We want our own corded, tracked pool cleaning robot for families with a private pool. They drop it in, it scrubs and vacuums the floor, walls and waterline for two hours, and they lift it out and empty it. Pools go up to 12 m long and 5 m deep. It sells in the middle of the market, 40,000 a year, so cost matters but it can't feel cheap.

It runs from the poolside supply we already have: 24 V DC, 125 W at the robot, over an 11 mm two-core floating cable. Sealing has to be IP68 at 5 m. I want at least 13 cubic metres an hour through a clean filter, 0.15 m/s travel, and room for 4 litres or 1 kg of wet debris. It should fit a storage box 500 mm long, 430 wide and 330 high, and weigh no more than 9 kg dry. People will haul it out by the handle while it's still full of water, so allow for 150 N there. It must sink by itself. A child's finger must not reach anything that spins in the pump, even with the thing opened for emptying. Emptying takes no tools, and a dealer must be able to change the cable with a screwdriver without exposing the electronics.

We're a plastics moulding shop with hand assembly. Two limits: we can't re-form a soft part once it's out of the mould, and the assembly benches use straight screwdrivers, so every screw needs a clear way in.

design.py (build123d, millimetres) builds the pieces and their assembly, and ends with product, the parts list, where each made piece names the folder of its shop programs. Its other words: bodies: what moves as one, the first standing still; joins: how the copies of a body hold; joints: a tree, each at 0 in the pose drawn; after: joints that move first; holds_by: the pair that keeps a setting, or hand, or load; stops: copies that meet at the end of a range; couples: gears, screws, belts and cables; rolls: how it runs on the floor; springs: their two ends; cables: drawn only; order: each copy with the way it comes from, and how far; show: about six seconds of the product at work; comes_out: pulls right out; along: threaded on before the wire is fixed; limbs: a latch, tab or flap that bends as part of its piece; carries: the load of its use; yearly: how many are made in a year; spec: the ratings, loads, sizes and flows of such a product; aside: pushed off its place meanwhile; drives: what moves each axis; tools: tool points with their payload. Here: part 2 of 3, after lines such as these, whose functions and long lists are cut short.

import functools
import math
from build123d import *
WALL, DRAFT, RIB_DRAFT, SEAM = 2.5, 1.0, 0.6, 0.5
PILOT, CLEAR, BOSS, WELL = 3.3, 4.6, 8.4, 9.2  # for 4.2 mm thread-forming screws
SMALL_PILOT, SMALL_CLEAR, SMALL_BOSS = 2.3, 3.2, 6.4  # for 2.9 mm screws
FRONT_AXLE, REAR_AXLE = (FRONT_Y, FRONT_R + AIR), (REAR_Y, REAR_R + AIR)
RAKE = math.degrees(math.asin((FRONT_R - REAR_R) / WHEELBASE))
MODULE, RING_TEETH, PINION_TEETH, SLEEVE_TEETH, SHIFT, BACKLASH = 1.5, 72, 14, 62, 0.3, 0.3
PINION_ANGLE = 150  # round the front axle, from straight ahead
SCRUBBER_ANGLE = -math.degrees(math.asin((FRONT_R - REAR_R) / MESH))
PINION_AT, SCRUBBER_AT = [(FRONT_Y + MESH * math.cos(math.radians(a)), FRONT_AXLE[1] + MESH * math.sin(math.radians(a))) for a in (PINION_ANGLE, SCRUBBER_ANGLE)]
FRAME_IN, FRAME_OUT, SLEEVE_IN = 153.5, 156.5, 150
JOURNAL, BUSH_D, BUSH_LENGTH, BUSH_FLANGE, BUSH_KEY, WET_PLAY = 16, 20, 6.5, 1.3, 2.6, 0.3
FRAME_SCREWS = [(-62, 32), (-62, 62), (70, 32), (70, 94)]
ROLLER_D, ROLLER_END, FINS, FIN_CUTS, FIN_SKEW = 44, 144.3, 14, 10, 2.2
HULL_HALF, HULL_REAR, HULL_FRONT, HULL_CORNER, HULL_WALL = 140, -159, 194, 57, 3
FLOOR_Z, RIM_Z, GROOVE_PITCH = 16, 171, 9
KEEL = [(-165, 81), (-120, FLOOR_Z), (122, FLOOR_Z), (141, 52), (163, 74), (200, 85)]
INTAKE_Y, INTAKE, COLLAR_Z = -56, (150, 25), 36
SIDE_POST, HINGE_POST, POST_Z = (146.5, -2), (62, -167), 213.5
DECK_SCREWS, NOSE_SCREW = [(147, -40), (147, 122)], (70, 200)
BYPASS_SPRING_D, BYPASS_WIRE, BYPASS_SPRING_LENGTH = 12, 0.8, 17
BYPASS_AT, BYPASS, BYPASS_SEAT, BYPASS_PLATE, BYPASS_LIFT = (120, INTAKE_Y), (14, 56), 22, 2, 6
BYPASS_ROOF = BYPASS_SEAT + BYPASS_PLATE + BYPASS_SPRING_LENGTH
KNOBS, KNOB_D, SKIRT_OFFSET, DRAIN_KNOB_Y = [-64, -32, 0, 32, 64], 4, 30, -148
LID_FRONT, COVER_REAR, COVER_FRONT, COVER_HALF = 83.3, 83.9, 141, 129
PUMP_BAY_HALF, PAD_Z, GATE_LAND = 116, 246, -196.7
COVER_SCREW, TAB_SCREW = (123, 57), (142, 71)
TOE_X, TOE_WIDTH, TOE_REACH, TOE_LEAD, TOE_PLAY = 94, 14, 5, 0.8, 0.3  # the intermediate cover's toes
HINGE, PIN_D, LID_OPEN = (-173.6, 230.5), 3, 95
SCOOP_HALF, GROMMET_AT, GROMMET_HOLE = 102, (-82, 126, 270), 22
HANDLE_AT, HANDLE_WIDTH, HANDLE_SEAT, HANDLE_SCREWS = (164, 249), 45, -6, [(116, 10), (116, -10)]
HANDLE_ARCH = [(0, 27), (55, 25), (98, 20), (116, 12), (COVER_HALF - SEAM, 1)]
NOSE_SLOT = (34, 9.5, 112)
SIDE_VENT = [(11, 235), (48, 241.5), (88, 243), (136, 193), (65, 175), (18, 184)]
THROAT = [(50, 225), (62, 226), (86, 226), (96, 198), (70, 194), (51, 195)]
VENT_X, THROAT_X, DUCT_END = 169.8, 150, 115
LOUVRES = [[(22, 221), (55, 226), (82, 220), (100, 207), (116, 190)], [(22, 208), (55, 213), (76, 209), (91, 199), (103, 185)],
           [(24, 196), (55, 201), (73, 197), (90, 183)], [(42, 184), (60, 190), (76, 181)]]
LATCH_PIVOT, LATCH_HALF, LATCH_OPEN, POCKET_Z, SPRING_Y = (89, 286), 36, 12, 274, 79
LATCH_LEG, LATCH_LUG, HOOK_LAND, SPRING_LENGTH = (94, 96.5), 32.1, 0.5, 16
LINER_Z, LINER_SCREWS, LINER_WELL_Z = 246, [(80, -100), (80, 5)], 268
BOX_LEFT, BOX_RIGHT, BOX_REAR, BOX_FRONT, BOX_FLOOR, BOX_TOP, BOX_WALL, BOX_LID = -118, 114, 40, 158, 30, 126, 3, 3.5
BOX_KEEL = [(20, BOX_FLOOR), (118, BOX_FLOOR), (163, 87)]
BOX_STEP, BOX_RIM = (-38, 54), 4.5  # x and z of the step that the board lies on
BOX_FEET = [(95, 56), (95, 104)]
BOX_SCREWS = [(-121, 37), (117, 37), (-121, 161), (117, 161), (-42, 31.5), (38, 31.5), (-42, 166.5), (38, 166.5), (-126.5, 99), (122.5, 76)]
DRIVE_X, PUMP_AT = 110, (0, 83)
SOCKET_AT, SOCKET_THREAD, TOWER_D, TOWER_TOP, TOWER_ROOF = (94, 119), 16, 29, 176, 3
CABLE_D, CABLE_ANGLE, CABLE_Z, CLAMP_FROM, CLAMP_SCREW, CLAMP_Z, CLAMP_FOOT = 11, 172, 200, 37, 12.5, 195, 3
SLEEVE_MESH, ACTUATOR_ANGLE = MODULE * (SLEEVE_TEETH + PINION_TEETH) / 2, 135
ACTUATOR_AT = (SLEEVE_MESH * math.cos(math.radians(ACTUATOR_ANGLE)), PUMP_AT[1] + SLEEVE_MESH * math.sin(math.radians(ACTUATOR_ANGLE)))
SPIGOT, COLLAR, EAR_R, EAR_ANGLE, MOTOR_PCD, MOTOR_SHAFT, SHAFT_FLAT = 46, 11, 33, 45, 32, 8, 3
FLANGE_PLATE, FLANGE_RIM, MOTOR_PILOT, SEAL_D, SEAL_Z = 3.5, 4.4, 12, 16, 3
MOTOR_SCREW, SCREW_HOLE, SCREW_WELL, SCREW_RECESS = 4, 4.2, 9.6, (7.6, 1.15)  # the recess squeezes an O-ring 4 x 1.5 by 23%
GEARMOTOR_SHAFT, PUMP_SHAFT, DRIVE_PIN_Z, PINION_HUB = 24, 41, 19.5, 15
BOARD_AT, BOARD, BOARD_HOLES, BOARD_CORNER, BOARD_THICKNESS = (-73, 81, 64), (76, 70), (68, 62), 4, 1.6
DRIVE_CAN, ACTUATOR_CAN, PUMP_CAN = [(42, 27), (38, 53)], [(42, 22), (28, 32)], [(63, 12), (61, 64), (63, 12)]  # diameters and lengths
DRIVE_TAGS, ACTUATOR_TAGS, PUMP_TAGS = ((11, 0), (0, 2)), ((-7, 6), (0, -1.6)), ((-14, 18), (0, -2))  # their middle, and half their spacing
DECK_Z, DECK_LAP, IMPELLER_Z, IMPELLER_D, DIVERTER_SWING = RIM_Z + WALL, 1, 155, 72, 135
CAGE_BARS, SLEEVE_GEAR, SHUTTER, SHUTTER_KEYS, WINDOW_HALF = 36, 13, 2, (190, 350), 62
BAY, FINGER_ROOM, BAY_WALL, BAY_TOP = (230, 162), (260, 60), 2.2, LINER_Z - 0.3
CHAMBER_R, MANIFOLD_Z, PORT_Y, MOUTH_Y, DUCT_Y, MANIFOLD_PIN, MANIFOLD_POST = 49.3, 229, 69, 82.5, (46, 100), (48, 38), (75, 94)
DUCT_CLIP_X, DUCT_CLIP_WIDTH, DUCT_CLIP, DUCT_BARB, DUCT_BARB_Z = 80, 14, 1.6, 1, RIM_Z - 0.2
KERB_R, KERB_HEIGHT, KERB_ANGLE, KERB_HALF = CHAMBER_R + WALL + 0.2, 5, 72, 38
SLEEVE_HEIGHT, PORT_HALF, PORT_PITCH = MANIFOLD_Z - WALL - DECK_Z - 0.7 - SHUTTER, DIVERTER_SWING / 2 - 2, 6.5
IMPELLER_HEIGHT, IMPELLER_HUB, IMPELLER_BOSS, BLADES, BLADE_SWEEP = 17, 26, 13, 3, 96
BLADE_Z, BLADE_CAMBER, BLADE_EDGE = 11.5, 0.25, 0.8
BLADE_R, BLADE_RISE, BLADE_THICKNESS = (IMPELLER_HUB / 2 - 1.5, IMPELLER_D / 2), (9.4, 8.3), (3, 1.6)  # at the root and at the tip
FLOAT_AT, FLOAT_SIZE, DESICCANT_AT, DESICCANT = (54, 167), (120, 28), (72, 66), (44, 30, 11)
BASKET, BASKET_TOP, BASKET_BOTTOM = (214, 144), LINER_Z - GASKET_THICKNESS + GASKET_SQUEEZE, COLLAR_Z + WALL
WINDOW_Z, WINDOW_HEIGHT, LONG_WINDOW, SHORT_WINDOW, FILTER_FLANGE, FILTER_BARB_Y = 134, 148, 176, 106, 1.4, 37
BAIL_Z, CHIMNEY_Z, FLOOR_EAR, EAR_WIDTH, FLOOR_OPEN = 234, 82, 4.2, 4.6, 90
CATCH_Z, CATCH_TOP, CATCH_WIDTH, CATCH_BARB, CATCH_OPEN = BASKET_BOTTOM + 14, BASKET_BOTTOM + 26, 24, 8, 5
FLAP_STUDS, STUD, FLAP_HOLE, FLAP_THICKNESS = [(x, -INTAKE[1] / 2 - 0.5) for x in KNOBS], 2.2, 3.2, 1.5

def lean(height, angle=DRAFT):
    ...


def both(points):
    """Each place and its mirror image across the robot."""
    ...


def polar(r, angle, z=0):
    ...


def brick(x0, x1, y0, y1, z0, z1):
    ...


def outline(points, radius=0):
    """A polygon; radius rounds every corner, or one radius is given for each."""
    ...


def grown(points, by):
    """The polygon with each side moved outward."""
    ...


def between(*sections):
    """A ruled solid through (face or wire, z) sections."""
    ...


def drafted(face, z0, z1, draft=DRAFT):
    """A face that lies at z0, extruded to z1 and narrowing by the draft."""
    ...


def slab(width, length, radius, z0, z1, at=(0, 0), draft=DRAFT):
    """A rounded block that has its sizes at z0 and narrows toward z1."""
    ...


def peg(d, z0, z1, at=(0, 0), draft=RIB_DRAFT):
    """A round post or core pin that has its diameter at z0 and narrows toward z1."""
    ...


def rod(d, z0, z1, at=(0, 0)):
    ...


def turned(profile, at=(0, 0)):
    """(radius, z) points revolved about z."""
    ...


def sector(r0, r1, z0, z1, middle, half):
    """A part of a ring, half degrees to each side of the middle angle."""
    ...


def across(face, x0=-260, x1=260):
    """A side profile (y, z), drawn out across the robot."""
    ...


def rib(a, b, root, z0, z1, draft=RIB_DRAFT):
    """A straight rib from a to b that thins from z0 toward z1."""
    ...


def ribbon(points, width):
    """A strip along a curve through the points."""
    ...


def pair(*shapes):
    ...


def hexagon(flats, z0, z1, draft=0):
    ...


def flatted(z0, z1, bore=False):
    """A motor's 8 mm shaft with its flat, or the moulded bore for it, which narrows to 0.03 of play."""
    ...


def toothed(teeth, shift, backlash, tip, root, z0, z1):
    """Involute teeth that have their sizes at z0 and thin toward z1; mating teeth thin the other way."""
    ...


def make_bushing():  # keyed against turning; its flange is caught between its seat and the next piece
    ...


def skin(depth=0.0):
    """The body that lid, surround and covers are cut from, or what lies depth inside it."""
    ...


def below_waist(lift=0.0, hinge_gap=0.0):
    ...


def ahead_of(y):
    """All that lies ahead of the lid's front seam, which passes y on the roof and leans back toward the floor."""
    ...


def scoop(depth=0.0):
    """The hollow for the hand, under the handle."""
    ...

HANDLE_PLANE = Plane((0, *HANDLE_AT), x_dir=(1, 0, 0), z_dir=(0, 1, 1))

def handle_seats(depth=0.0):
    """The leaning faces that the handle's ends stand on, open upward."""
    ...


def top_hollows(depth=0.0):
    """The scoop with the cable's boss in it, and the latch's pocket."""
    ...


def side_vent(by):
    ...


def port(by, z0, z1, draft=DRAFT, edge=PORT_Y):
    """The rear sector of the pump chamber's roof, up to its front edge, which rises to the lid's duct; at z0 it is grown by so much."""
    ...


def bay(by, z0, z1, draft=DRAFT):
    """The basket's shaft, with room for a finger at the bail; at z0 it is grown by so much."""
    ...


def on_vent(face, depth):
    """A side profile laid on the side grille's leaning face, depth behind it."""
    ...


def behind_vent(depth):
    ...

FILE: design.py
def funnel(wall):
    mouth = on_vent(grown(SIDE_VENT, wall - 7), 0.8 * wall - 0.2 + (wall > 0) * 1.4)
    return Solid.make_loft([mouth, Plane.YZ.offset(THROAT_X - wall) * Wire.make_polygon(grown(THROAT, wall))], ruled=True)


def throat(by, x0, x1, draft):
    return Plane.YZ * drafted(outline(grown(THROAT, by)), x0, x1, draft)


VENT_BARBS = [((18.1, 208), 187.8, (0, -1, 0), 0.3), ((98, 186.9), -75.8, (0, 0, -1), 0.8), ((109.5, 215.6), 46.2, (0, 1, 0), 0.3)]  # place, facing, draw, relief in the bezel


def barb_strip(barb, half, depth, reach):
    """A strip of the grille's rim, up to depth under the skin, drawn out until it stands reach over the window's edge."""
    at, angle, draw, _ = barb
    seat = Plane.YZ * Location(at, (0, 0, angle))
    feet = [(seat * Pos(-0.7, v, 140)).position for v in (-half, half)]
    tops = [(Edge.make_line(foot, foot + (40, 0, 0)) & skin(depth)).vertices().sort_by(Axis.X)[-1].center() for foot in feet[::-1]]
    return Solid.extrude(Face(Wire.make_polygon(feet + tops)), Vector(draw) * ((reach + 0.7) / Vector(draw).dot(Plane(seat).x_dir)))


@functools.cache
def make_right_grille():
    with BuildPart() as grille:
        add((Plane.YZ * drafted(side_vent(0.3), 150, 180) & behind_vent(0)) - skin(-0.1))
        add([barb_strip(barb, 7, -barb[3], 6) for barb in VENT_BARBS], mode=Mode.SUBTRACT)
        add((Plane.YZ * drafted(side_vent(-3.4), 180, 145, RIB_DRAFT) - (Plane.YZ * drafted(side_vent(-5.8), 180, 145, -RIB_DRAFT) & behind_vent(3.6)) - behind_vent(12)) & behind_vent(0.4))
        add([funnel(2), throat(2.4, THROAT_X - 1, DUCT_END + 0.5, RIB_DRAFT)])
        add([barb_strip(barb, 6, WALL + 0.25, 0.6) - behind_vent(11.5) for barb in VENT_BARBS])
        blades = [Plane.YZ * between((ribbon(points, 2.3), THROAT_X), (ribbon(points, 1.6), 180)) & behind_vent(0.8) for points in LOUVRES]
        add([funnel(0) - blades, throat(0, THROAT_X, DUCT_END, -RIB_DRAFT)], mode=Mode.SUBTRACT)
    return grille.part


def make_left_grille():
    return mirror(make_right_grille(), Plane.YZ)


def middle_zone(gap):
    """The intermediate cover's place between the front cover's cheeks."""
    return slab(2 * (COVER_HALF - 0.7 + gap), 200, 0, 215, 320, (0, COVER_FRONT + gap - 100), -RIB_DRAFT)


def make_front_cover():
    with BuildPart() as cover:
        add((skin() & ahead_of(COVER_REAR)) - below_waist(SEAM) - scoop() - handle_seats())
        bosses = [peg(BOSS - 0.4, RIM_Z, 215, at, -RIB_DRAFT) - peg(PILOT + 0.12, RIM_Z, 194.5, at) for at in both([NOSE_SCREW])]
        web = brick(-200, 200, 60, 100, PAD_Z, 320) - ahead_of(COVER_REAR + WALL)
        ribs = pair(*[rib((x, COVER_FRONT + 1), (x, COVER_FRONT + 9), 1.6, 256, PAD_Z + TOE_PLAY) for x in (TOE_X - 4, TOE_X + 4)])  # these hold the intermediate cover's toes down
        add(skin(WALL) - scoop(WALL) - handle_seats(WALL) - [*bosses, *ribs, web], mode=Mode.SUBTRACT)
        add(middle_zone(0), mode=Mode.SUBTRACT)
        add([drafted(outline([(x - 8, y - 8), (x + 8, y - 8), (x + 8, 81), (x - 8, 81)], [4, 4, 0, 0]), PAD_Z, PAD_Z + WALL, 0) - rod(CLEAR, PAD_Z, 250, (x, y)) for x, y in both([TAB_SCREW])])  # tabs
        for x, v in both(HANDLE_SCREWS):
            at = HANDLE_PLANE.from_local_coords((x, v, HANDLE_SEAT - WALL / 2))
            add(slab(CLEAR, 5.2, 2, at.Z - 6, at.Z + 6, tuple(at), 0), mode=Mode.SUBTRACT)
        add(Plane.XZ * slab(*NOSE_SLOT[:2], 1.5, -205, -225, (0, NOSE_SLOT[2]), -DRAFT), mode=Mode.SUBTRACT)
    return cover.part


def toes():
    """Two legs under the intermediate cover's front edge, whose feet slide under the front cover and take the pull of latch and cable."""
    heel, tip, sole, top = COVER_FRONT - 3, COVER_FRONT + TOE_REACH, PAD_Z - 3, 262
    side = outline([(heel - lean(top - sole), top), (heel, sole), (tip, sole), (tip, PAD_Z - TOE_LEAD), (tip - TOE_LEAD, PAD_Z),
                    (COVER_FRONT + lean(top - PAD_Z, RIB_DRAFT), PAD_Z), (COVER_FRONT, top)])
    return pair(across(side) & slab(TOE_WIDTH, 40, 0, top, sole, (TOE_X, COVER_FRONT), RIB_DRAFT))


def make_intermediate_cover():
    with BuildPart() as cover:
        add((skin() & ((middle_zone(-SEAM) & ahead_of(COVER_REAR) & brick(-200, 200, 0, 200, PAD_Z, 320)) + toes())) - top_hollows())
        add((skin(WALL) & ahead_of(COVER_REAR + WALL)) - top_hollows(WALL) - toes(), mode=Mode.SUBTRACT)
        add([slab(112, 30, 0, PAD_Z - 1, POCKET_Z - WALL - 0.5, (0, 72)), brick(-LATCH_HALF, LATCH_HALF, 70, 84, 260, 280)], mode=Mode.SUBTRACT)  # clears the lid's duct and latch
        add(pair(drafted(outline([(58, 47), (COVER_HALF - 1.5, 47), (COVER_HALF - 1.5, 81), (58, 81)], [5, 5, 0, 0]), PAD_Z, PAD_Z + WALL, 0)))
        add([peg(9, MANIFOLD_Z + 0.1, 300, at, -RIB_DRAFT) & skin(WALL / 2) for at in both([MANIFOLD_POST])])  # hold the manifold down
        add([peg(6.6, MANIFOLD_Z, 287, at) for at in both([MANIFOLD_POST])], mode=Mode.SUBTRACT)
        add([*(rod(CLEAR, PAD_Z, 250, at) for at in both([COVER_SCREW])), rod(GROMMET_HOLE, 260, 280, GROMMET_AT), brick(-13, 13, 93.5, 102, POCKET_Z - 4, POCKET_Z + 1)], mode=Mode.SUBTRACT)
    return cover.part


def handle_arch(depth):
    """What lies depth under the handle's back; z is square to its seats."""
    path = Edge.make_spline([Vector(-x, z) for x, z in HANDLE_ARCH[:0:-1]] + [Vector(p) for p in HANDLE_ARCH])
    points = [path @ (k / 20) + (path % (k / 20)).cross(Vector(0, 0, depth)) for k in range(21)]
    corners = [points[-1], Vector(points[-1].X + 0.2, -20), Vector(points[0].X - 0.2, -20), points[0]]
    side = Face(Wire([Edge.make_spline(points), *(Edge.make_line(a, b) for a, b in zip(corners, corners[1:]))]))
    return Solid.extrude(Plane.XZ.offset(-40) * side, (0, -80, 0))


def handle_gap():
    """Where the fingers pass under the handle."""
    return handle_arch(11) & slab(208, 100, 0, HANDLE_SEAT - 1, 30, draft=20)


def make_handle():
    with BuildPart() as handle:
        add(handle_arch(0) & slab(300, HANDLE_WIDTH, 0, HANDLE_SEAT, 40, draft=3))
        fillet([e for e in handle.edges() if e.length > 200 and e.center().Z > 0], 2.5)
        bosses = [peg(BOSS - 0.4, HANDLE_SEAT, 30, at, -RIB_DRAFT) - peg(PILOT + 0.12, HANDLE_SEAT, 8, at) for at in both(HANDLE_SCREWS)]
        reach, offset = HANDLE_SCREWS[0]
        ribs = [rib((-x, v), (x, v), 2.2, 26, HANDLE_SEAT) for x, v in ((reach - 3, offset), (reach - 3, -offset), (COVER_HALF, 0))]
        add((handle_arch(3) & slab(300, HANDLE_WIDTH - 6, 0, HANDLE_SEAT, 40, draft=3)) - bosses - ribs, mode=Mode.SUBTRACT)
        add(handle_gap(), mode=Mode.SUBTRACT)
    return handle.part


# ---------------------------------------------------------------- hull
def keel(line, depth):
    """All that lies above a side profile of a floor, depth inside it."""
    return across(outline(grown([*line, (line[-1][0], 300), (line[0][0], 300)], -depth), [0, *[12 - depth] * (len(line) - 2), 0, 0, 0]))


def tub(depth):
    return slab(2 * (HULL_HALF - depth), HULL_FRONT - HULL_REAR - 2 * depth, HULL_CORNER - depth, RIM_Z, 0, (0, (HULL_FRONT + HULL_REAR) / 2)) & keel(KEEL, depth)


def drain_height(y):
    (y0, z0), (y1, z1) = KEEL[:2]
    return z0 + (y - y0) * (z1 - z0) / (y1 - y0)


def make_hull():
    floor, flange = FLOOR_Z + HULL_WALL, RIM_Z - HULL_WALL
    with BuildPart() as hull:
        add(tub(0))
        rim = slab(2 * HULL_HALF, HULL_FRONT - HULL_REAR, HULL_CORNER, RIM_Z, 0, (0, (HULL_FRONT + HULL_REAR) / 2)).faces().sort_by(Axis.Z)[-1].outer_wire()
        flutes = []
        for k in range(count := round(rim.length / GROOVE_PITCH)):
            at, way = rim @ (k / count), rim % (k / count)
            out = way.cross(Vector(0, 0, 1))
            out *= math.copysign(1, out.dot(at - rim.center(CenterOf.BOUNDING_BOX)))
            if at.X > 3 and not (20 < at.Y < 140 or at.Y > HULL_FRONT - 8):
                seat = Plane(at, x_dir=out, z_dir=(0, 0, 1)) * Rot(0, DRAFT, 0)
                flutes.append(seat * between(*[(outline([(-0.8, -w), (1, -w - 1.4), (1, w + 1.4), (-0.8, w)]), z) for z, w in ((-HULL_WALL, 0.7), (-RIM_Z, 1.5))]))
        add(pair(*flutes), mode=Mode.SUBTRACT)
        add(skin(WALL + 0.4) & brick(-250, 250, -250, 250, flange, RIM_Z))  # the flange that deck and covers stand on
        add(pair(*[Plane.YZ * peg(BOSS + 0.8, HULL_HALF - 5, FRAME_IN, at) for at in FRAME_SCREWS]))
        add([*(peg(BOSS + 1.4, RIM_Z, POST_Z, at, DRAFT) for at in both([SIDE_POST])), *(peg(WELL + 4.3, RIM_Z, POST_Z, at) for at in both([HINGE_POST]))])
        add([peg(BOSS, flange, RIM_Z - 12, at) for at in both(DECK_SCREWS)])
        add(tub(HULL_WALL), mode=Mode.SUBTRACT)
        add([slab(INTAKE[0] + 5, INTAKE[1] + 5, 5, floor, COLLAR_Z, (0, INTAKE_Y)), *(slab(BYPASS[0] + 4, BYPASS[1] + 4, 6, floor, BYPASS_SEAT, at) for at in both([BYPASS_AT]))])
        add([peg(BOSS + 4.4, floor, floor + 3, at) - peg(BOSS + 0.8, floor + 3, floor, at, 5) for at in both(BOX_FEET)])
        holes = [slab(INTAKE[0] + 0.8, INTAKE[1] + 0.8, 2.9, FLOOR_Z, COLLAR_Z, (0, INTAKE_Y))]
        holes += [tool for at in both([BYPASS_AT]) for tool in (slab(*BYPASS, 4, BYPASS_SEAT, FLOOR_Z, at, RIB_DRAFT) - slab(20, 10, 0, FLOOR_Z, floor, at, 0), rod(CLEAR, FLOOR_Z, floor, at))]
        holes += [brick(x - 9, x + 9, y - 3, y + 3, FLOOR_Z, 70) for x in range(-55, 56, 22) for y in (-128, -137)]  # drain grid
        holes += [slab(24, 14, 4, flange, RIM_Z, (x, HULL_REAR - 18), 0) for x in KNOBS[1:-1]]  # these drain the room above the deck
        holes += [rod(KNOB_D, FLOOR_Z, 75, (x, y)) for x in KNOBS for y in (INTAKE_Y - SKIRT_OFFSET, INTAKE_Y + SKIRT_OFFSET, DRAIN_KNOB_Y)]
        holes += [rod(CLEAR, FLOOR_Z, floor, at) for at in both(BOX_FEET)] + [rod(CLEAR, flange, RIM_Z, at) for at in both([NOSE_SCREW])]
        holes += [tool for at in both([HINGE_POST]) for tool in (peg(WELL + 0.5, flange, POST_Z - WALL, at), rod(CLEAR, flange, POST_Z, at))]
        holes += [tool for at in both([SIDE_POST]) for tool in (rod(PILOT, POST_Z - 14, POST_Z, at), peg(5.6, flange, POST_Z - 13, at, DRAFT))] + [rod(PILOT, RIM_Z - 12, RIM_Z, at) for at in both(DECK_SCREWS)]
        holes += [*pair(*[Plane.YZ * rod(PILOT, FRAME_IN - 14, FRAME_IN, at) for at in FRAME_SCREWS]), Plane.YZ * rod(JOURNAL + 0.6, 130, 145, PINION_AT)]
        add(holes, mode=Mode.SUBTRACT)
    return hull.part


def knob(at, z0, z1):
    """A rubber knob that is pulled through a hole from z0 to z1, and spreads behind it."""
    r = KNOB_D / 2
    return turned([(0, z0), (r, z0), (r, z1), (r + 0.7, z1), (r + 0.7, z1 + 0.8), (r - 0.8, z1 + 3.5), (0, z1 + 3.5)], at)


def make_bottom_flap():
    with BuildPart() as flap:
        add(across(outline([(-6, FLOOR_Z), (-6, FLOOR_Z - 2), (3.6, FLOOR_Z - 2), (5, 3), (6, 3), (6, FLOOR_Z)]), -95, 95))
        add([knob((x, 0), FLOOR_Z, FLOOR_Z + HULL_WALL + 0.1) for x in KNOBS])
    return flap.part


def make_drain_flap():
    with BuildPart() as flap:
        ends = (DRAIN_KNOB_Y - 5, -123.5)
        add(across(outline([*((y, drain_height(y)) for y in ends), *((y, drain_height(y) - 3.5) for y in ends[::-1])]), -72, 72))
        add([knob((x, DRAIN_KNOB_Y), 40, drain_height(DRAIN_KNOB_Y) + 9.3) & keel(KEEL, -1) for x in KNOBS])
    return flap.part


def make_bypass_cover():  # an open-sided hood that guides a relief valve and backs its spring
    seat, stop = FLOOR_Z + HULL_WALL, BYPASS_SEAT + BYPASS_PLATE + BYPASS_LIFT
    with BuildPart() as cover:
        add(slab(BYPASS[0] + 8.6, BYPASS[1] + 8.6, 8.3, seat, BYPASS_ROOF + 2.4))
        fillet(cover.faces().sort_by(Axis.Z)[-1].edges(), 3)
        inside = [peg(BOSS, BYPASS_ROOF + 1, seat), *(rib((-5, y), (5, y), 1.6, BYPASS_ROOF + 1, stop) for y in (18, -18))]
        add(slab(BYPASS[0] + 4.4, BYPASS[1] + 4.4, 6.2, seat, BYPASS_ROOF) - inside, mode=Mode.SUBTRACT)
        add(pair(slab(8, BYPASS[1] - 12, 0, seat, stop + 2, (BYPASS[0] / 2 + 3, 0), 3)), mode=Mode.SUBTRACT)
        add(peg(PILOT + 0.2, seat, BYPASS_ROOF), mode=Mode.SUBTRACT)
    return cover.part


def make_bypass_valve():  # it lifts at 4 kPa, when the filter is clogged
    with BuildPart() as valve:
        with BuildSketch(Plane.XY.offset(BYPASS_SEAT)):
            RectangleRounded(BYPASS[0] + 3.4, BYPASS[1] + 3.4, 5.7)
            Circle(BOSS / 2 + 0.1, mode=Mode.SUBTRACT)
        extrude(amount=BYPASS_PLATE)
    return valve.part


# ---------------------------------------------------------------- motor unit
DRIVE_SEAT = Location(Plane.YZ) * Pos(*PINION_AT, DRIVE_X)
PUMP_SEAT, ACTUATOR_SEAT = Pos(*PUMP_AT, BOX_TOP), Pos(*ACTUATOR_AT, BOX_TOP)
EARS = [tuple(polar(EAR_R, EAR_ANGLE + a))[:2] for a in (0, 180)]
MOTOR_HOLES = [tuple(polar(MOTOR_PCD / 2, a))[:2] for a in range(0, 360, 90)]
PLUG_SEAT = Pos(*SOCKET_AT, TOWER_TOP) * Rot(0, 0, CABLE_ANGLE)
CLAMP_SEAT = PLUG_SEAT * Pos(CLAMP_FROM, 0, -TOWER_TOP)  # x runs along the cable
CLAMP_SCREWS = [(0, CLAMP_SCREW), (0, -CLAMP_SCREW)]
BOARD_SCREWS = [(a * BOARD_HOLES[0] / 2, b * BOARD_HOLES[1] / 2) for a in (1, -1) for b in (1, -1)]


def box_plan(by, z0, z1, draft=DRAFT):
    return slab(BOX_RIGHT - BOX_LEFT + 2 * by, BOX_FRONT - BOX_REAR + 2 * by, 10 + by, z0, z1, ((BOX_LEFT + BOX_RIGHT) / 2, (BOX_REAR + BOX_FRONT) / 2), draft)


def box_room(depth):
    x, z = BOX_STEP[0] + depth, BOX_STEP[1] + depth
    step = Solid.extrude(Plane.XZ * outline([(-200, 0), (x + lean(z), 0), (x, z), (-200, z)], [0, 0, 1 + depth, 0]), (0, 250, 0))
    return (box_plan(-depth, BOX_TOP, 0) & keel(BOX_KEEL, depth)) - step


def collar():
    """What a motor flange is screwed to; z runs from the motor's face."""
    return [peg(SPIGOT + 8.8, 1.5, COLLAR), *(peg(SMALL_BOSS, 1.5, COLLAR, at) for at in EARS), *(rib(Vector(at) * 0.8, Vector(at) * 0.95, 2, 1.5, COLLAR) for at in EARS)]


def collar_holes():
    r, seal = SPIGOT / 2 + 0.15, SPIGOT / 2 + 2.4  # O-ring 46 x 3, squeezed by a fifth
    return [turned([(0, -3), (r, -3), (r, COLLAR - 4), (seal, COLLAR - 4), (seal, COLLAR - 0.5), (seal + 0.4, COLLAR), (0, COLLAR)]), *(rod(SMALL_PILOT, 3, COLLAR, at) for at in EARS)]


def make_motor_box():
    floor, (width, length, height) = BOX_FLOOR + BOX_WALL, DESICCANT  # the soft pouch is wedged in its pocket
    posts, step = [(BOARD_AT[0] + x, BOARD_AT[1] + y) for x, y in BOARD_SCREWS], BOX_STEP[1] + BOX_WALL
    with BuildPart() as box:
        add([box_room(0), box_plan(13, BOX_TOP, BOX_TOP - BOX_RIM)])
        for x, y in BOX_SCREWS:  # a gusset ties each boss to the wall, under the O-ring's groove
            wall = Vector(min(max(x, BOX_LEFT + 6), BOX_RIGHT - 6), min(max(y, BOX_REAR + 6), BOX_FRONT - 6))
            add([peg(BOSS, BOX_TOP - BOX_RIM, BOX_TOP - 16, (x, y)), rib((x, y), wall, 3.2, BOX_TOP - BOX_RIM, BOX_TOP - 16)])
        add([peg(BOSS, FLOOR_Z + HULL_WALL, BOX_STEP[1] + 1, at, -RIB_DRAFT) for at in both(BOX_FEET)])
        add([DRIVE_SEAT * solid for solid in collar()])
        add(box_room(BOX_WALL), mode=Mode.SUBTRACT)
        add([peg(SMALL_BOSS, step - 1, BOARD_AT[2], at) for at in posts] + [slab(width + 3.4, length + 3.4, 4, floor, floor + height, DESICCANT_AT) - slab(width - 1, length - 1, 2, floor, floor + height, DESICCANT_AT, -RIB_DRAFT)])
        holes = [box_plan(3.5, BOX_TOP, BOX_TOP - 2.3) - box_plan(-0.5, BOX_TOP, BOX_TOP - 2.3, -DRAFT)]  # for a 3 mm O-ring
        holes += [rod(PILOT, BOX_TOP - 16, BOX_TOP, at) for at in BOX_SCREWS] + [rod(PILOT, FLOOR_Z, BOX_FLOOR + 0.5, at) for at in both(BOX_FEET)]
        holes += [peg(4.4, step, floor, (-x, y)) for x, y in BOX_FEET]
        add(holes + [rod(SMALL_PILOT, step - 1.4, BOARD_AT[2], at) for at in posts] + [DRIVE_SEAT * solid for solid in collar_holes()], mode=Mode.SUBTRACT)
    return box.part


def make_box_lid():
    top = BOX_TOP + BOX_LID
    with BuildPart() as lid:
        add(box_plan(13, BOX_TOP, top))
        add(box_plan(-BOX_WALL - 0.3, BOX_TOP, BOX_TOP - 3, 8) - box_plan(-BOX_WALL - 2.5, BOX_TOP, BOX_TOP - 3, -DRAFT))  # pilot
        add([seat * solid for seat in (PUMP_SEAT, ACTUATOR_SEAT) for solid in collar()])
        add(box_plan(2.7, top, top + 9) - box_plan(0.2, top, top + 9, -DRAFT))  # keeps the O-ring squeezed between the screws
        add([rib((x, BOX_REAR - 1.5), (x, end), 2.4, top, top + 9) for x, end in ((-100, BOX_FRONT + 1.5), (-78, BOX_FRONT + 1.5), (-55, 88), *((x, BOX_FRONT + 1.5) for x in (47, 70, 95)))])
        add(peg(IMPELLER_D + 7.4, top, top + 3, PUMP_AT, 8) - peg(IMPELLER_D + 2.6, top, top + 3, PUMP_AT, -DRAFT))  # the deck's cage is centred on this ring
        add([peg(TOWER_D, TOWER_TOP - 1, top, SOCKET_AT, -RIB_DRAFT), peg(TOWER_D, TOWER_TOP - 1, TOWER_TOP, SOCKET_AT, 40)])  # the socket's tower rises through the deck, and clocks it
        add([CLAMP_SEAT * peg(BOSS, CLAMP_Z - WALL, top, at, -RIB_DRAFT) for at in CLAMP_SCREWS])  # these take the cable's pull
        add([CLAMP_SEAT * rib(a, b, 2.8, top, RIM_Z - 6) for a, b in (CLAMP_SCREWS, ((0, 0), (TOWER_D / 2 - CLAMP_FROM - 1, 0)))])
        add([seat * solid for seat in (PUMP_SEAT, ACTUATOR_SEAT) for solid in collar_holes()], mode=Mode.SUBTRACT)
        nut = TOWER_TOP - TOWER_ROOF
        add([peg(TOWER_D - 5.2, nut - 4, BOX_TOP, SOCKET_AT, -RIB_DRAFT), Pos(*SOCKET_AT) * hexagon(20.3, nut - 4, nut, RIB_DRAFT), rod(SOCKET_THREAD + 0.2, nut, TOWER_TOP, SOCKET_AT)], mode=Mode.SUBTRACT)
        add([CLAMP_SEAT * tool for at in CLAMP_SCREWS for tool in (peg(PILOT + 0.12, CLAMP_Z - WALL, CLAMP_Z - 14.5, at), peg(5.4, BOX_TOP, CLAMP_Z - 17, at))], mode=Mode.SUBTRACT)
        add([rod(CLEAR, BOX_TOP, top, at) for at in BOX_SCREWS], mode=Mode.SUBTRACT)
    return lid.part


def flange_ears():
    with BuildSketch(Plane.XY.offset(COLLAR)) as ears:
        SlotCenterToCenter(2 * EAR_R, 8, rotation=EAR_ANGLE)
        Circle(SPIGOT / 2, mode=Mode.SUBTRACT)
    return ears.sketch


def flange_holes():
    """For the ears' screws, and for the motor's, each with an O-ring under its head, on the wet side."""
    d, depth = SCREW_RECESS
    return [*(rod(SMALL_CLEAR, COLLAR, COLLAR + WALL, at) for at in EARS), *(tool for at in MOTOR_HOLES for tool in (rod(SCREW_HOLE, 0, FLANGE_PLATE, at), rod(d, FLANGE_PLATE - depth, FLANGE_PLATE, at)))]


def make_motor_flange():
    r, top, pilot, seat = SPIGOT / 2, COLLAR + WALL, MOTOR_PILOT / 2 + 0.1, SEAL_D / 2 - 0.04
    with BuildPart() as flange:
        with BuildSketch(Plane.XZ):  # the seat in the middle takes a lip seal 8 x 16 x 5
            Polygon((pilot, 0), (r - 0.7, 0), (r - 0.11, 0.8), (r, COLLAR), (r + FLANGE_RIM, COLLAR), (r + FLANGE_RIM, top), (r - 2, top), (r - 2.15, FLANGE_PLATE), (10.6, FLANGE_PLATE),
                    (10.5, 8.5), (seat + 0.44, 8.5), (seat, 8), (seat, SEAL_Z), (pilot, SEAL_Z), align=None)
        revolve(axis=Axis.Z)
        extrude(flange_ears(), amount=WALL, dir=(0, 0, 1))
        add(flange_holes(), mode=Mode.SUBTRACT)
    return flange.part


def flange_dish():
    """The forged groove in the pump flange's wet face."""
    top = COLLAR + WALL
    return Solid.revolve(Plane.XZ * outline([(10.6, top + 1), (11.6, 7.5), (20, 7.5), (21, top + 1)], [0, 2, 2, 0]), 360, Axis.Z)


def make_pump_flange():
    """Brass, between the motor's face and the impeller's inflow: it gives the pump's 21 W to the water."""
    r, top, pilot, seat = SPIGOT / 2, COLLAR + WALL, MOTOR_PILOT / 2 + 0.1, SEAL_D / 2
    with BuildPart() as flange:
        with BuildSketch(Plane.XZ):  # the seat in the middle takes a lip seal 8 x 16 x 5
            Polygon((pilot, 0), (r - 0.8, 0), (r, 0.8), (r, COLLAR), (r + FLANGE_RIM, COLLAR), (r + FLANGE_RIM, top), (seat + 0.5, top), (seat, top - 0.5), (seat, SEAL_Z), (pilot, SEAL_Z), align=None)
        revolve(axis=Axis.Z)
        extrude(flange_ears(), amount=WALL, dir=(0, 0, 1))
        add([flange_dish(), *(rod(SCREW_WELL, FLANGE_PLATE, top, at) for at in MOTOR_HOLES)], mode=Mode.SUBTRACT)
        add(flange_holes(), mode=Mode.SUBTRACT)
    return flange.part


def motor(steps, tags):
    """A bought motor behind its face: (diameter, length) steps, a pilot, four M4 holes and two terminals."""
    with BuildPart() as case:
        z = 0
        for d, length in steps:
            add(turned([(0, z), (d / 2 - 0.8, z), (d / 2, z - 0.8), (d / 2, z - length + 0.8), (d / 2 - 0.8, z - length), (0, z - length)]))
            z -= length
        add([rod(MOTOR_PILOT, 0, 2), *(rod(2, z, z - 3, tuple(Vector(tags[0]) + Vector(tags[1]) * side)) for side in (1, -1))])
        add([rod(MOTOR_SHAFT + 0.1, -12, 2), *(rod(MOTOR_SCREW, -8, 0, at) for at in MOTOR_HOLES)], mode=Mode.SUBTRACT)
    return case.part


def make_drive_motor():
    return motor(DRIVE_CAN, DRIVE_TAGS)


def make_actuator():
    return motor(ACTUATOR_CAN, ACTUATOR_TAGS)


def make_pump_motor():
    return motor(PUMP_CAN, PUMP_TAGS)


def make_gearmotor_shaft():
    with BuildPart() as shaft:
        add([rod(MOTOR_SHAFT, -11.9, GEARMOTOR_SHAFT - 0.5), peg(MOTOR_SHAFT, GEARMOTOR_SHAFT - 0.5, GEARMOTOR_SHAFT, draft=45)])
        add(Plane.YZ * rod(PIN_D, -5, 5, (0, DRIVE_PIN_Z)), mode=Mode.SUBTRACT)
    return shaft.part


def make_pump_shaft():
    shoulder = IMPELLER_Z - BOX_TOP
    with BuildPart() as shaft:
        add([rod(MOTOR_SHAFT, -11.9, shoulder), flatted(shoulder, PUMP_SHAFT)])
        add(rod(3, PUMP_SHAFT - 8, PUMP_SHAFT), mode=Mode.SUBTRACT)
    return shaft.part


def make_shaft_seal():
    with BuildPart() as seal:
        add(turned([(4, 0), (8, 0), (8, 5), (6.8, 5), (6.8, 1.5), (5.2, 1.5), (5.2, 4.5), (4, 4.5)]))
    return seal.part


def o_ring(bore, cord):
    with BuildPart() as seal:
        with BuildSketch(Plane.XZ):
            with Locations(((bore + cord) / 2, 0)):
                Circle(cord / 2)
        revolve(axis=Axis.Z)
    return seal.part


def make_box_ring():
    with BuildPart() as seal:
        path = box_plan(1.5, 0, 1, 0).faces().sort_by(Axis.Z)[0].outer_wire()
        with BuildSketch(Plane(path @ 0.3, z_dir=path % 0.3)):
            Circle(1.5)
        sweep(path=path)
    return seal.part


def make_socket():  # M12 T-coded panel socket, IEC 61076-2-111, with an M16 x 1.5 fixing thread and a groove for an O-ring 16 x 1.5 under its collar
    with BuildPart() as socket:
        add([rod(SOCKET_THREAD, -10, 0), rod(22, 0, 2.2) - rod(19.8, 0, SCREW_RECESS[1]), rod(SOCKET_THREAD, 0, 2.2), hexagon(18, 2.2, 4), rod(12, 4, 14), *(rod(2, -14, -10, (0, y)) for y in (2, -2))])
        add(rod(8.4, 6, 14) - brick(3.2, 5, -0.8, 0.8, 6, 14), mode=Mode.SUBTRACT)  # its key
    return socket.part


def make_plug():  # M12 T-coded angled plug, moulded on the cable, with its coupling nut
    axis = CABLE_Z - TOWER_TOP
    with BuildPart() as plug_:
        add([rod(16, 5, 16), rod(15, 16, axis + 7.5)])
        fillet(plug_.faces().sort_by(Axis.Z)[-1].edges(), 7)  # the round elbow turns through the cover's hole
        add(Plane.YZ * peg(14, 0, 22, (0, axis), 1.5))
        add([rod(12, 5, 14), Plane.YZ * rod(CABLE_D, 12, 22, (0, axis))], mode=Mode.SUBTRACT)
        add(rod(8.2, 6.2, 14) - brick(3.1, 5, -0.9, 0.9, 6, 14))
    return plug_.part


def make_socket_nut():
    with BuildPart() as nut:
        add(hexagon(20, -4, 0) - rod(SOCKET_THREAD, -4, 0))
    return nut.part


def saddle(by):
    """What the cable clamp bridges, grown by so much: the cable, squeezed by a tenth."""
    r, top = CABLE_D / 2 + by, CLAMP_Z + 0.9 * CABLE_D + by
    return across(outline([(-r - 0.3, CLAMP_Z), (r + 0.3, CLAMP_Z), (r, top), (-r, top)], [0, 0, r - 0.5, r - 0.5]), -10, 10)

def make_cable_clamp():
    with BuildPart() as clamp:
        add([slab(12, 2 * CLAMP_SCREW + 10, 5, CLAMP_Z, CLAMP_Z + CLAMP_FOOT), saddle(WALL) & slab(12, 40, 0, CLAMP_Z, CLAMP_Z + 20)])
        add([saddle(0), *(rod(CLEAR, CLAMP_Z, CLAMP_Z + CLAMP_FOOT, at) for at in CLAMP_SCREWS)], mode=Mode.SUBTRACT)
    return clamp.part


def make_grommet():
    bore, r = CABLE_D / 2 + 0.1, GROMMET_HOLE / 2
    with BuildPart() as grommet:
        add(turned([(bore, 2.8), (r - 1, 2), (r + 2, 0), (r, 0), (r, -WALL), (r + 0.5, -WALL), (r - 1, -WALL - 3), (r - 2.5, -WALL - 3), (r - 2.5, 0), (bore, 0)]))
    return grommet.part


def make_desiccant():
    with BuildPart() as pouch:
        Box(*DESICCANT, align=(Align.CENTER, Align.CENTER, Align.MIN))
        fillet(pouch.edges(), 4)
    return pouch.part


def make_control_board():
    with BuildPart() as board:
        with BuildSketch():
            RectangleRounded(*BOARD, BOARD_CORNER)
            with Locations(BOARD_SCREWS):
                Circle(SMALL_CLEAR / 2, mode=Mode.SUBTRACT)
        extrude(amount=BOARD_THICKNESS)
    return board.part


# ---------------------------------------------------------------- pump
def blade(section):
    """The (radius, z) section of each share of the way from the leading to the trailing edge, lofted along one of the impeller's blades."""
    return Solid.make_loft([Rot(0, 0, -BLADE_SWEEP * k / 8) * (Plane.XZ * Wire.make_polygon(section(k / 8))) for k in range(9)])


def blade_face(share, side):
    """Root and tip of a blade's lower face (-1), middle (0) or upper face (1); it is cambered, and thins toward both edges."""
    climb, belly = share * (1 - BLADE_CAMBER * (1 - share)) - 0.5, 4 * share * (1 - share)
    return [Vector(r, BLADE_Z + rise * climb + side * (BLADE_EDGE + (thickness - BLADE_EDGE) * belly) / 2) for r, rise, thickness in zip(BLADE_R, BLADE_RISE, BLADE_THICKNESS)]


def under_blades():
    def section(share):
        root, tip = blade_face(share, 0)
        beyond = tip + (tip - root) * 0.2
        return [(root.X, -30), (beyond.X, -30), beyond, root]
    return [Rot(0, 0, 360 * k / BLADES) * blade(section) for k in range(BLADES)]


def make_impeller():
    seat = PUMP_SHAFT + BOX_TOP - IMPELLER_Z
    with BuildPart() as impeller:
        add([peg(IMPELLER_HUB, 0, IMPELLER_HEIGHT, draft=DRAFT) - under_blades(), peg(IMPELLER_HUB - 0.8, IMPELLER_HEIGHT, 0, draft=DRAFT)])  # the hub is drafted away from each blade
        with PolarLocations(0, BLADES):
            add(blade(lambda share: blade_face(share, -1) + blade_face(share, 1)[::-1]))
        add(peg(IMPELLER_HUB - 2 * WALL, 0, IMPELLER_HEIGHT - WALL, draft=DRAFT) - peg(IMPELLER_BOSS, 0, IMPELLER_HEIGHT - WALL, draft=-DRAFT), mode=Mode.SUBTRACT)
        add([flatted(0, seat, bore=True), rod(3.2, 0, IMPELLER_HEIGHT), peg(8.4, IMPELLER_HEIGHT, seat + 3)], mode=Mode.SUBTRACT)
    return impeller.part


def clamp_stand(depth, z0, z1):
    """The hollow stand under the cable clamp, which the box lid's two posts rise into."""
    return slab(14.4 - 2 * depth, 2 * CLAMP_SCREW + 14.4 - 2 * depth, 7 - depth, z0, z1, draft=-DRAFT)


DUCT_CLIP_SEATS = [Pos(side * DUCT_CLIP_X, y) * Rot(0, 0, turn) for side in (1, -1) for y, turn in zip(DUCT_Y, (180, 0))]  # on the ducts' walls; y points outward


def make_impeller_cover():
    """The deck that shuts the hull's suction room: shroud, diverter bearing, and the basket's shaft up to the lid's liner."""
    bore = IMPELLER_D / 2 + 1
    with BuildPart() as deck:
        with BuildSketch(Plane.XY.offset(RIM_Z)):
            with Locations((0, (HULL_FRONT + HULL_REAR) / 2)):
                RectangleRounded(2 * (HULL_HALF + DECK_LAP), HULL_FRONT - HULL_REAR + 2 * DECK_LAP, HULL_CORNER + DECK_LAP)
            with Locations([(x - math.copysign(6, x), y) for x, y in both(DECK_SCREWS)]):
                SlotOverall(24, 12)
        extrude(amount=WALL)
        add(bay(BAY_WALL, BAY_TOP, DECK_Z, -DRAFT))
        add(bay(0, BAY_TOP, RIM_Z, -DRAFT), mode=Mode.SUBTRACT)
        add(turned([(bore + 0.3, IMPELLER_Z + 3), (bore + 2.5, IMPELLER_Z - 1), (bore + 3.2, IMPELLER_Z - 1), (bore + 3.5, RIM_Z), (bore + 4.6, RIM_Z), (bore + 4.6, DECK_Z + 6), (bore + 4.1, DECK_Z + 6.5),
                    (bore + 2.5, DECK_Z + 6.5), (bore, DECK_Z)], PUMP_AT))
        add(Pos(*PUMP_AT) * sector(bore, bore + 6, DECK_Z + 2.3, DECK_Z + 7, 270, DIVERTER_SWING + 5), mode=Mode.SUBTRACT)  # its ends stop the diverter
        add([rib((x, DUCT_Y[0] + 2.8), (x, DUCT_Y[1] - 2.8), 2.2, DECK_Z, 193) for x in (DUCT_END - 1.5, 1.5 - DUCT_END)])
        add([peg(6, DECK_Z, DECK_Z + 7, at, 3) for at in both([MANIFOLD_PIN])])
        kerb = peg(2 * KERB_R + 4, DECK_Z, DECK_Z + KERB_HEIGHT, draft=3) - peg(2 * KERB_R, DECK_Z, DECK_Z + KERB_HEIGHT, draft=-3)
        add(Pos(*PUMP_AT) * (kerb & sector(CHAMBER_R, KERB_R + 3, DECK_Z, DECK_Z + KERB_HEIGHT, KERB_ANGLE, KERB_HALF)))  # backs the front wall of the pump's chamber
        add(slab(FLOAT_SIZE[0] + 4, FLOAT_SIZE[1] + 4, 10, DECK_Z, DECK_Z + 8, FLOAT_AT) - slab(*FLOAT_SIZE, 8, DECK_Z, DECK_Z + 8, FLOAT_AT, -DRAFT))
        add(peg(JOURNAL + 4.5, RIM_Z, RIM_Z - 5, ACTUATOR_AT))
        add(CLAMP_SEAT * clamp_stand(0, CLAMP_Z, DECK_Z))
        add([CLAMP_SEAT * tool for tool in (clamp_stand(2.2, CLAMP_Z - WALL, RIM_Z), *(rod(CLEAR + 0.6, RIM_Z, CLAMP_Z, at) for at in CLAMP_SCREWS))], mode=Mode.SUBTRACT)
        holes = [turned([(0, IMPELLER_Z + 3), (bore + 0.3, IMPELLER_Z + 3), (bore, DECK_Z), (0, DECK_Z)], PUMP_AT), rod(JOURNAL, RIM_Z - 5, DECK_Z, ACTUATOR_AT), rod(TOWER_D + 0.6, RIM_Z, DECK_Z, SOCKET_AT)]
        holes += [seat * brick(-DUCT_CLIP_WIDTH / 2 - 0.5, DUCT_CLIP_WIDTH / 2 + 0.5, -DUCT_CLIP - DUCT_BARB - 0.1, 0.1, RIM_Z, DECK_Z) for seat in DUCT_CLIP_SEATS]  # for the manifold's clips
        add(holes + [rod(CLEAR + 1, RIM_Z, DECK_Z, at) for at in both(DECK_SCREWS)] + [peg(2.6, RIM_Z, DECK_Z + 5, at) for at in both([MANIFOLD_PIN])], mode=Mode.SUBTRACT)
        for a in range(0, 360, 360 // CAGE_BARS):  # a cage with slots of 5 mm, which keeps a child's finger out of the inlet; its bars end over the box's lid, or over the actuator's flange
            foot = BOX_TOP + (COLLAR + WALL if abs(a - ACTUATOR_ANGLE) < 30 else BOX_LID) + 0.7
            add(Pos(*PUMP_AT) * rib(polar(bore + 2.4, a), polar(bore + 6, a), 2.5, RIM_Z, foot))
    return deck.part


def make_diverter():
    """A sleeve round the impeller's outflow, with one window, toward +y; it lifts out with its guard."""
    height, gear, r, bore = SLEEVE_HEIGHT, SLEEVE_GEAR, CHAMBER_R - 0.7, IMPELLER_D / 2 + 5.9
    with BuildPart() as sleeve:
        add(toothed(SLEEVE_TEETH, -SHIFT, 0, 1, 1.25, gear, 0) - peg(2 * bore, 0, gear))
        add(turned([(bore - lean(gear, RIB_DRAFT), gear), (r, gear), (r, gear + 2), (r - lean(height, RIB_DRAFT), height), (r - 2.2, height), (r - 2.8, gear + 3.5), (bore + 0.3, gear + 2)]))
        add(between(*[(outline([(0, 0), polar(60, 90 - half), (0, 90), polar(60, 90 + half)]), z) for half, z in ((WINDOW_HALF, gear + 6), (WINDOW_HALF + 0.8, height))]), mode=Mode.SUBTRACT)
        add([sector(r - 3, r, height - 3.2, height, a, 5.3) for a in SHUTTER_KEYS], mode=Mode.SUBTRACT)
        add(sector(bore - 2.6, bore + 1, 2.5, gear, 270, 5))  # stop lug
        add([rib(polar(5.8, a), polar(r - 2, a), 1.6, gear, gear + 5) for a in range(0, 360, 45)])  # vanes and rings over the impeller
        add([peg(d + 1.5, gear, gear + 5) - peg(d - 1.5, gear, gear + 5, draft=-RIB_DRAFT) for d in (11.5, 35, 59)])
    return sleeve.part


def make_shutter():
    """The diverter's roof, keyed in its rim. Its gap lies under the top port; at either stop it shuts that port, and the whole flow leaves by one side."""
    r = CHAMBER_R - 0.7 - lean(SLEEVE_HEIGHT, RIB_DRAFT)
    with BuildPart() as shutter:
        with BuildSketch():
            Circle(r)
        extrude(amount=SHUTTER)
        add(Pos(0, -PUMP_AT[1]) * port(0, 0, SHUTTER, 0, MOUTH_Y), mode=Mode.SUBTRACT)
        add([sector(r - 2.2, r, -3, 0, a, 5) for a in SHUTTER_KEYS])
    return shutter.part


def riser(depth):
    """The way from the chamber to the lid, grown by depth; its front wall slopes, and leads the flow into the liner's port."""
    roof, top = MANIFOLD_Z - WALL, LINER_Z - 0.3
    foot, way = Vector(PUMP_AT[1], roof), Vector(PORT_Y - PUMP_AT[1], top - roof)
    slope = outline(grown([foot - way, foot + 2 * way, (0, 2 * top - roof), (0, 2 * roof - top)], depth))
    return port(depth, roof + depth - 1, top + (depth < WALL), RIB_DRAFT, MOUTH_Y) & across(slope)


def manifold_room(depth):
    """The manifold's inside, grown by depth: pump chamber, cross duct and the riser to the lid."""
    top, width = MANIFOLD_Z - WALL + depth, DUCT_Y[1] - DUCT_Y[0] - 2 * WALL + 2 * depth
    low, reach = DECK_Z - (depth < WALL), DUCT_END + 2 * (depth < WALL)
    return [peg(2 * (CHAMBER_R + depth), low, top, PUMP_AT, RIB_DRAFT), slab(2 * reach, width, 0, low, top, (0, sum(DUCT_Y) / 2), RIB_DRAFT),
            peg(2 * (13.2 + depth), low, DECK_Z + SLEEVE_GEAR + 0.3 + depth, ACTUATOR_AT), riser(depth)]


def make_manifold():
    """Four clips tie it to the deck against the pump's pressure, which presses them home; a squeeze on each duct's walls frees them."""
    tip = DUCT_BARB_Z - 4
    clip = outline([(0, DECK_Z), (-DUCT_CLIP, DECK_Z), (0.1 - DUCT_CLIP, tip), (-0.4, tip), (DUCT_BARB, DUCT_BARB_Z - 0.8), (DUCT_BARB, DUCT_BARB_Z), (0, DUCT_BARB_Z)])
    with BuildPart() as manifold:
        add(manifold_room(WALL))
        add([slab(14, 16, 4, DECK_Z, DECK_Z + WALL, (x, y + 2)) - rod(6.2, DECK_Z, 180, (x, y)) for x, y in both([MANIFOLD_PIN])])
        add(manifold_room(0), mode=Mode.SUBTRACT)
        add([seat * (across(clip) & slab(DUCT_CLIP_WIDTH, 10, 0, DECK_Z, tip)) for seat in DUCT_CLIP_SEATS])
        add([rib((k * PORT_PITCH, 30), (k * PORT_PITCH, MOUTH_Y), 1.6, LINER_Z - 0.3, LINER_Z - 6) & riser(1) for k in range(-6, 7)])  # these keep a child's finger out of the port
        add(rib((-5 * PORT_PITCH, 52), (5 * PORT_PITCH, 52), 1.6, LINER_Z - 0.3, LINER_Z - 6))  # and this keeps them from being spread
    return manifold.part


def make_float():
    with BuildPart() as block:
        add(slab(*FLOAT_SIZE, 8, DECK_Z, 235, FLOAT_AT, 1.5) - scoop(WALL + 0.4))
    return block.part


# ---------------------------------------------------------------- basket, round its own middle
def basket_wall(depth, z0=BASKET_TOP, z1=BASKET_BOTTOM):
    less = depth + lean(BASKET_TOP - z0)
    return slab(BASKET[0] - 2 * less, BASKET[1] - 2 * less, 12 - less, z0, z1)


def window_seat(angle):
    """The middle of a filter window, on the basket's outside; z points outward."""
    half = BASKET[angle % 180 == 90] / 2 - lean(BASKET_TOP - WINDOW_Z)
    return Rot(0, 0, angle) * Pos(half, 0, WINDOW_Z) * Rot(0, DRAFT, 0) * Location(Plane.YZ)


WINDOWS = [(0, SHORT_WINDOW), (180, SHORT_WINDOW), (90, LONG_WINDOW), (270, LONG_WINDOW)]
FOOT_X, FOOT_Y = [size / 2 - lean(BASKET_TOP - BASKET_BOTTOM) for size in BASKET]
FLOOR_PIN = (-FOOT_Y - 1, BASKET_BOTTOM + FLOOR_EAR)  # behind the rear wall, so that the floor swings clear
CATCH_Y, EAR_X = FOOT_Y + 0.4, FOOT_X + 0.3 - EAR_WIDTH


def make_basket():
    with BuildPart() as basket:
        add(basket_wall(0))
        add([Plane.XZ * peg(9.5, side * (BASKET[1] / 2 - 2), side * (BASKET[1] / 2 + 3), (0, BAIL_Z)) for side in (1, -1)])
        add(pair(Plane.YZ * slab(30, 2.2, 0, BASKET[0] / 2 - 2, BASKET[0] / 2 + 5, (0, BAIL_Z - 6.1))))  # the bail lies on these
        ear = outline([(0, -FLOOR_EAR), (10, -FLOOR_EAR), (10, FLOOR_EAR), (-7, FLOOR_EAR), (-7, -1), (0, -1)], [0, 0, 0, 3, 0, 0]) + Face(Wire.make_circle(FLOOR_EAR - 0.2))  # its tail stops the open floor
        add(pair(across(Pos(*FLOOR_PIN) * ear, EAR_X, EAR_X + EAR_WIDTH)))
        add(basket_wall(WALL), mode=Mode.SUBTRACT)
        add([window_seat(angle) * slab(width + 0.25, WINDOW_HEIGHT + 0.25, 5, 1, -4, draft=2) for angle, width in WINDOWS], mode=Mode.SUBTRACT)
        add([Plane.XZ * rod(3.95, -90, 90, (0, BAIL_Z)), *pair(Plane.YZ * rod(3.95, EAR_X - 0.5, 120, FLOOR_PIN)), brick(-CATCH_BARB / 2 - 0.4, CATCH_BARB / 2 + 0.4, 60, 80, CATCH_Z, CATCH_Z + 3.6)], mode=Mode.SUBTRACT)
    return basket.part


def make_basket_floor():
    """Hinged at the rear, with a catch at the front; the inlet flap is buttoned over five T-heads."""
    z, y, barb, t = BASKET_BOTTOM, CATCH_Y, CATCH_Z + 0.2, FLAP_THICKNESS
    half = [(STUD / 2, 0), (STUD / 2, t + 0.1), (3.3, t + 0.1), (3.3, t + 0.8), (1.5, t + 1.8)]
    stud = Solid.extrude(Plane.XZ.offset(STUD / 2) * outline(half + [(-a, b) for a, b in half[::-1]]), (0, STUD, 0))
    arm = outline([(y, z), (y + 1.6, z), (y + 1.8, barb + 3), (y + 6.4, CATCH_TOP), (y + 4.6, CATCH_TOP), (y + 0.15, barb + 3)])
    with BuildPart() as floor:
        add([slab(2 * FOOT_X + 7, 2 * FOOT_Y, 5, COLLAR_Z, z), slab(CATCH_WIDTH + 12, 12, 2, COLLAR_Z, z, (0, y - 4.4), 0), slab(170, 1.8, 0, z, z + 3, (0, FOOT_Y - WALL - 1.2))])
        add(slab(INTAKE[0] + 5, INTAKE[1] + 5, 5, z, CHIMNEY_Z))
        add(slab(INTAKE[0] + 10, INTAKE[1] + 10, 7.5, COLLAR_Z, COLLAR_Z - 7) - slab(INTAKE[0] + 5.6, INTAKE[1] + 5.6, 5.3, COLLAR_Z, COLLAR_Z - 7, draft=-5))
        add(pair(slab(2.8, 16, 0, COLLAR_Z, FLOOR_PIN[1] + FLOOR_EAR, (FOOT_X + 2, FLOOR_PIN[0] + 4), RIB_DRAFT)))
        add(across(arm, -CATCH_WIDTH, CATCH_WIDTH) & slab(CATCH_WIDTH, 30, 0, z, CATCH_TOP + 1, (0, y), RIB_DRAFT))
        add(across(outline([(y + 1, barb), (y + 1, barb + 2.9), (y + 0.15, barb + 2.9), (y - 1, barb + 0.6), (y - 1, barb)]), -CATCH_BARB / 2, CATCH_BARB / 2))
        add([Pos(*at, CHIMNEY_Z) * stud for at in FLAP_STUDS])
        add([slab(INTAKE[0] - 1, INTAKE[1] - 1, 2, COLLAR_Z, CHIMNEY_Z), brick(-CATCH_BARB / 2, CATCH_BARB / 2, y - 2.2, y, COLLAR_Z, z), Plane.YZ * rod(4.25, -120, 120, FLOOR_PIN)], mode=Mode.SUBTRACT)
    return floor.part


def make_inlet_flap():
    with BuildPart() as flap:
        with BuildSketch(Plane.XY.offset(CHIMNEY_Z)):
            with Locations((0, -2)):
                RectangleRounded(INTAKE[0] + 6, INTAKE[1] + 10, 4)
            with Locations(FLAP_STUDS):
                Circle(FLAP_HOLE / 2, mode=Mode.SUBTRACT)
        extrude(amount=FLAP_THICKNESS)
    return flap.part


def bail_loop(depth):
    return outline([(-6 - depth, -BASKET[1] / 2 - 7.7 + depth), (BASKET[0] / 2 + 7 - depth, -BASKET[1] / 2 - 7.7 + depth), (BASKET[0] / 2 + 7 - depth, BASKET[1] / 2 + 7.7 - depth), (-6 - depth, BASKET[1] / 2 + 7.7 - depth)], [0, 14 - depth, 14 - depth, 0])


def make_bail():
    with BuildPart() as bail:
        add([drafted(bail_loop(0), 0, z) for z in (5, -5)])
        add([drafted(bail_loop(4.2), 0, z, -DRAFT) for z in (5, -5)], mode=Mode.SUBTRACT)
        add(Plane.XZ * rod(4.25, -90, 90), mode=Mode.SUBTRACT)
    return bail.part


MESH_Z, MESH_THICKNESS = -1.2, 0.3


def filter_mesh(width):
    with BuildPart() as cloth:
        with BuildSketch(Plane.XY.offset(MESH_Z)):
            RectangleRounded(width - 5, WINDOW_HEIGHT - 5, 3)
        extrude(amount=MESH_THICKNESS)
    return cloth.part


def filter_frame(width, columns):
    """Moulded over the rim of its mesh. The flow presses its flange on the basket's inside, and the mesh on its ribs; four barbs keep it there."""
    back, front, side = -WALL - FILTER_FLANGE, 1.4, width / 2 - 0.2
    barb = Plane.XZ * outline([(side - 1, 0.15), (side + 0.8, 0.15), (side + 0.8, 0.5), (side - 0.2, front), (side - 1, front)])
    with BuildPart() as frame:
        add([slab(2 * side, WINDOW_HEIGHT - 0.4, 4.8, -WALL, front), slab(width + 4, WINDOW_HEIGHT + 4, 7, back, -WALL)])
        for y in (FILTER_BARB_Y, -FILTER_BARB_Y):
            add(pair(Pos(0, y - 5) * Solid.extrude(barb, (0, 10, 0))))
            add(pair(brick(side, side + 3, y - 5, y + 5, back, -WALL)), mode=Mode.SUBTRACT)
        add(slab(width - 11, WINDOW_HEIGHT - 11, 3, back, front, draft=0), mode=Mode.SUBTRACT)
        add([slab(3, WINDOW_HEIGHT - 8, 0, MESH_Z + MESH_THICKNESS, front, ((width - 8) * (k / columns - 0.5), 0)) for k in range(1, columns)] + [slab(width - 8, 3, 0, MESH_Z + MESH_THICKNESS, front)])
        add(filter_mesh(width), mode=Mode.SUBTRACT)
    return frame.part


def make_long_mesh():
    return filter_mesh(LONG_WINDOW)


def make_short_mesh():
    return filter_mesh(SHORT_WINDOW)


def make_long_filter():
    return filter_frame(LONG_WINDOW, 4)


def make_short_filter():
    return filter_frame(SHORT_WINDOW, 3)


# ---------------------------------------------------------------- standard parts
def pan_screw(d, length, head, height, point):
    with BuildPart() as screw:
        add(turned([(0, -length), (d * (0.1 if point > 1 else 0.39), -length), (d / 2, point - length), (d / 2, 0), (head / 2, 0), (head / 2, height * 0.55), (head * 0.32, height), (0, height)]))
        add([slab(head * 0.55, head * 0.12, 0, height, height * 0.4, draft=0), slab(head * 0.12, head * 0.55, 0, height, height * 0.4, draft=0)], mode=Mode.SUBTRACT)
    return screw.part


def make_screw():
    return pan_screw(4.2, 13, 8, 3.4, 3.36)


def make_hinge_screw():
    return pan_screw(4.2, 16, 8, 3.4, 3.36)


def make_small_screw():
    return pan_screw(2.9, 9.5, 5.5, 2.4, 2.32)


def make_impeller_screw():
    return pan_screw(3, 8, 5.6, 2.4, 0.36)


def make_motor_screw():  # ISO 7380-2, with a collar
    with BuildPart() as screw:
        add(turned([(0, -10), (1.6, -10), (2, -9.6), (2, 0), (4.6, 0), (4.6, 0.8), (3.6, 0.8), (2.9, 1.7), (1.8, 2.2), (0, 2.2)]))
        add(hexagon(2.5, 2.2, 0.7), mode=Mode.SUBTRACT)
    return screw.part


def make_shaft_screw():
    return pan_screw(4, 10, 8, 3.1, 0.48)


def dowel(d, length):
    with BuildPart() as pin:
        Cylinder(d / 2, length, align=(Align.CENTER, Align.CENTER, Align.MIN))
        chamfer(pin.edges().filter_by(GeomType.CIRCLE), d / 10)
    return pin.part


def make_latch_spring():
    with BuildPart() as spring:
        add(rod(5.6, 0, SPRING_LENGTH) - rod(4.2, 0, SPRING_LENGTH))
    return spring.part


def make_bypass_spring():
    with BuildPart() as spring:
        add(rod(BYPASS_SPRING_D, 0, BYPASS_SPRING_LENGTH) - rod(BYPASS_SPRING_D - 2 * BYPASS_WIRE, 0, BYPASS_SPRING_LENGTH))
    return spring.part


# ---------------------------------------------------------------- where things stand
def flank(side, at, angle=0):
    """For a piece whose z runs outward on that side: its origin at (y, z), its x raised by angle."""
    return Location(Plane((0, *at), x_dir=(0, *tuple(polar(1, angle))[:2]), z_dir=(side, 0, 0)))


def pinion_turn(toward):
    """How a gear that lies that way from the front axle stands, to mesh with the ring gear."""
    return toward - (toward - RAKE) * RING_TEETH / PINION_TEETH


SIDES = (1, -1)
ROLLERS = [(SCRUBBER_AT, pinion_turn(SCRUBBER_ANGLE)), (REAR_AXLE, RAKE + 180)]
BRUSH_TURN = 180 / FINS - 90  # at rest a brush settles between two fins
DRIVE_TURN = Rot(0, 0, pinion_turn(PINION_ANGLE))
ACTUATOR_TURN = Rot(0, 0, ACTUATOR_ANGLE + 180 + (ACTUATOR_ANGLE * SLEEVE_TEETH + 180) / PINION_TEETH)
MOTOR_SEATS, PINION_SEATS = [DRIVE_SEAT, PUMP_SEAT, ACTUATOR_SEAT], [DRIVE_SEAT * DRIVE_TURN, ACTUATOR_SEAT * ACTUATOR_TURN]
SPRING_FEET = both([(*BYPASS_AT, BYPASS_SEAT + BYPASS_PLATE)])
BASKET_AT, UPSIDE_DOWN = Pos(0, INTAKE_Y), Rot(180, 0, 0)

if __name__ == "__main__":
    screw, small_screw, bushing, bottom_flap, bypass_cover = make_screw(), make_small_screw(), make_bushing(), make_bottom_flap(), make_bypass_cover()
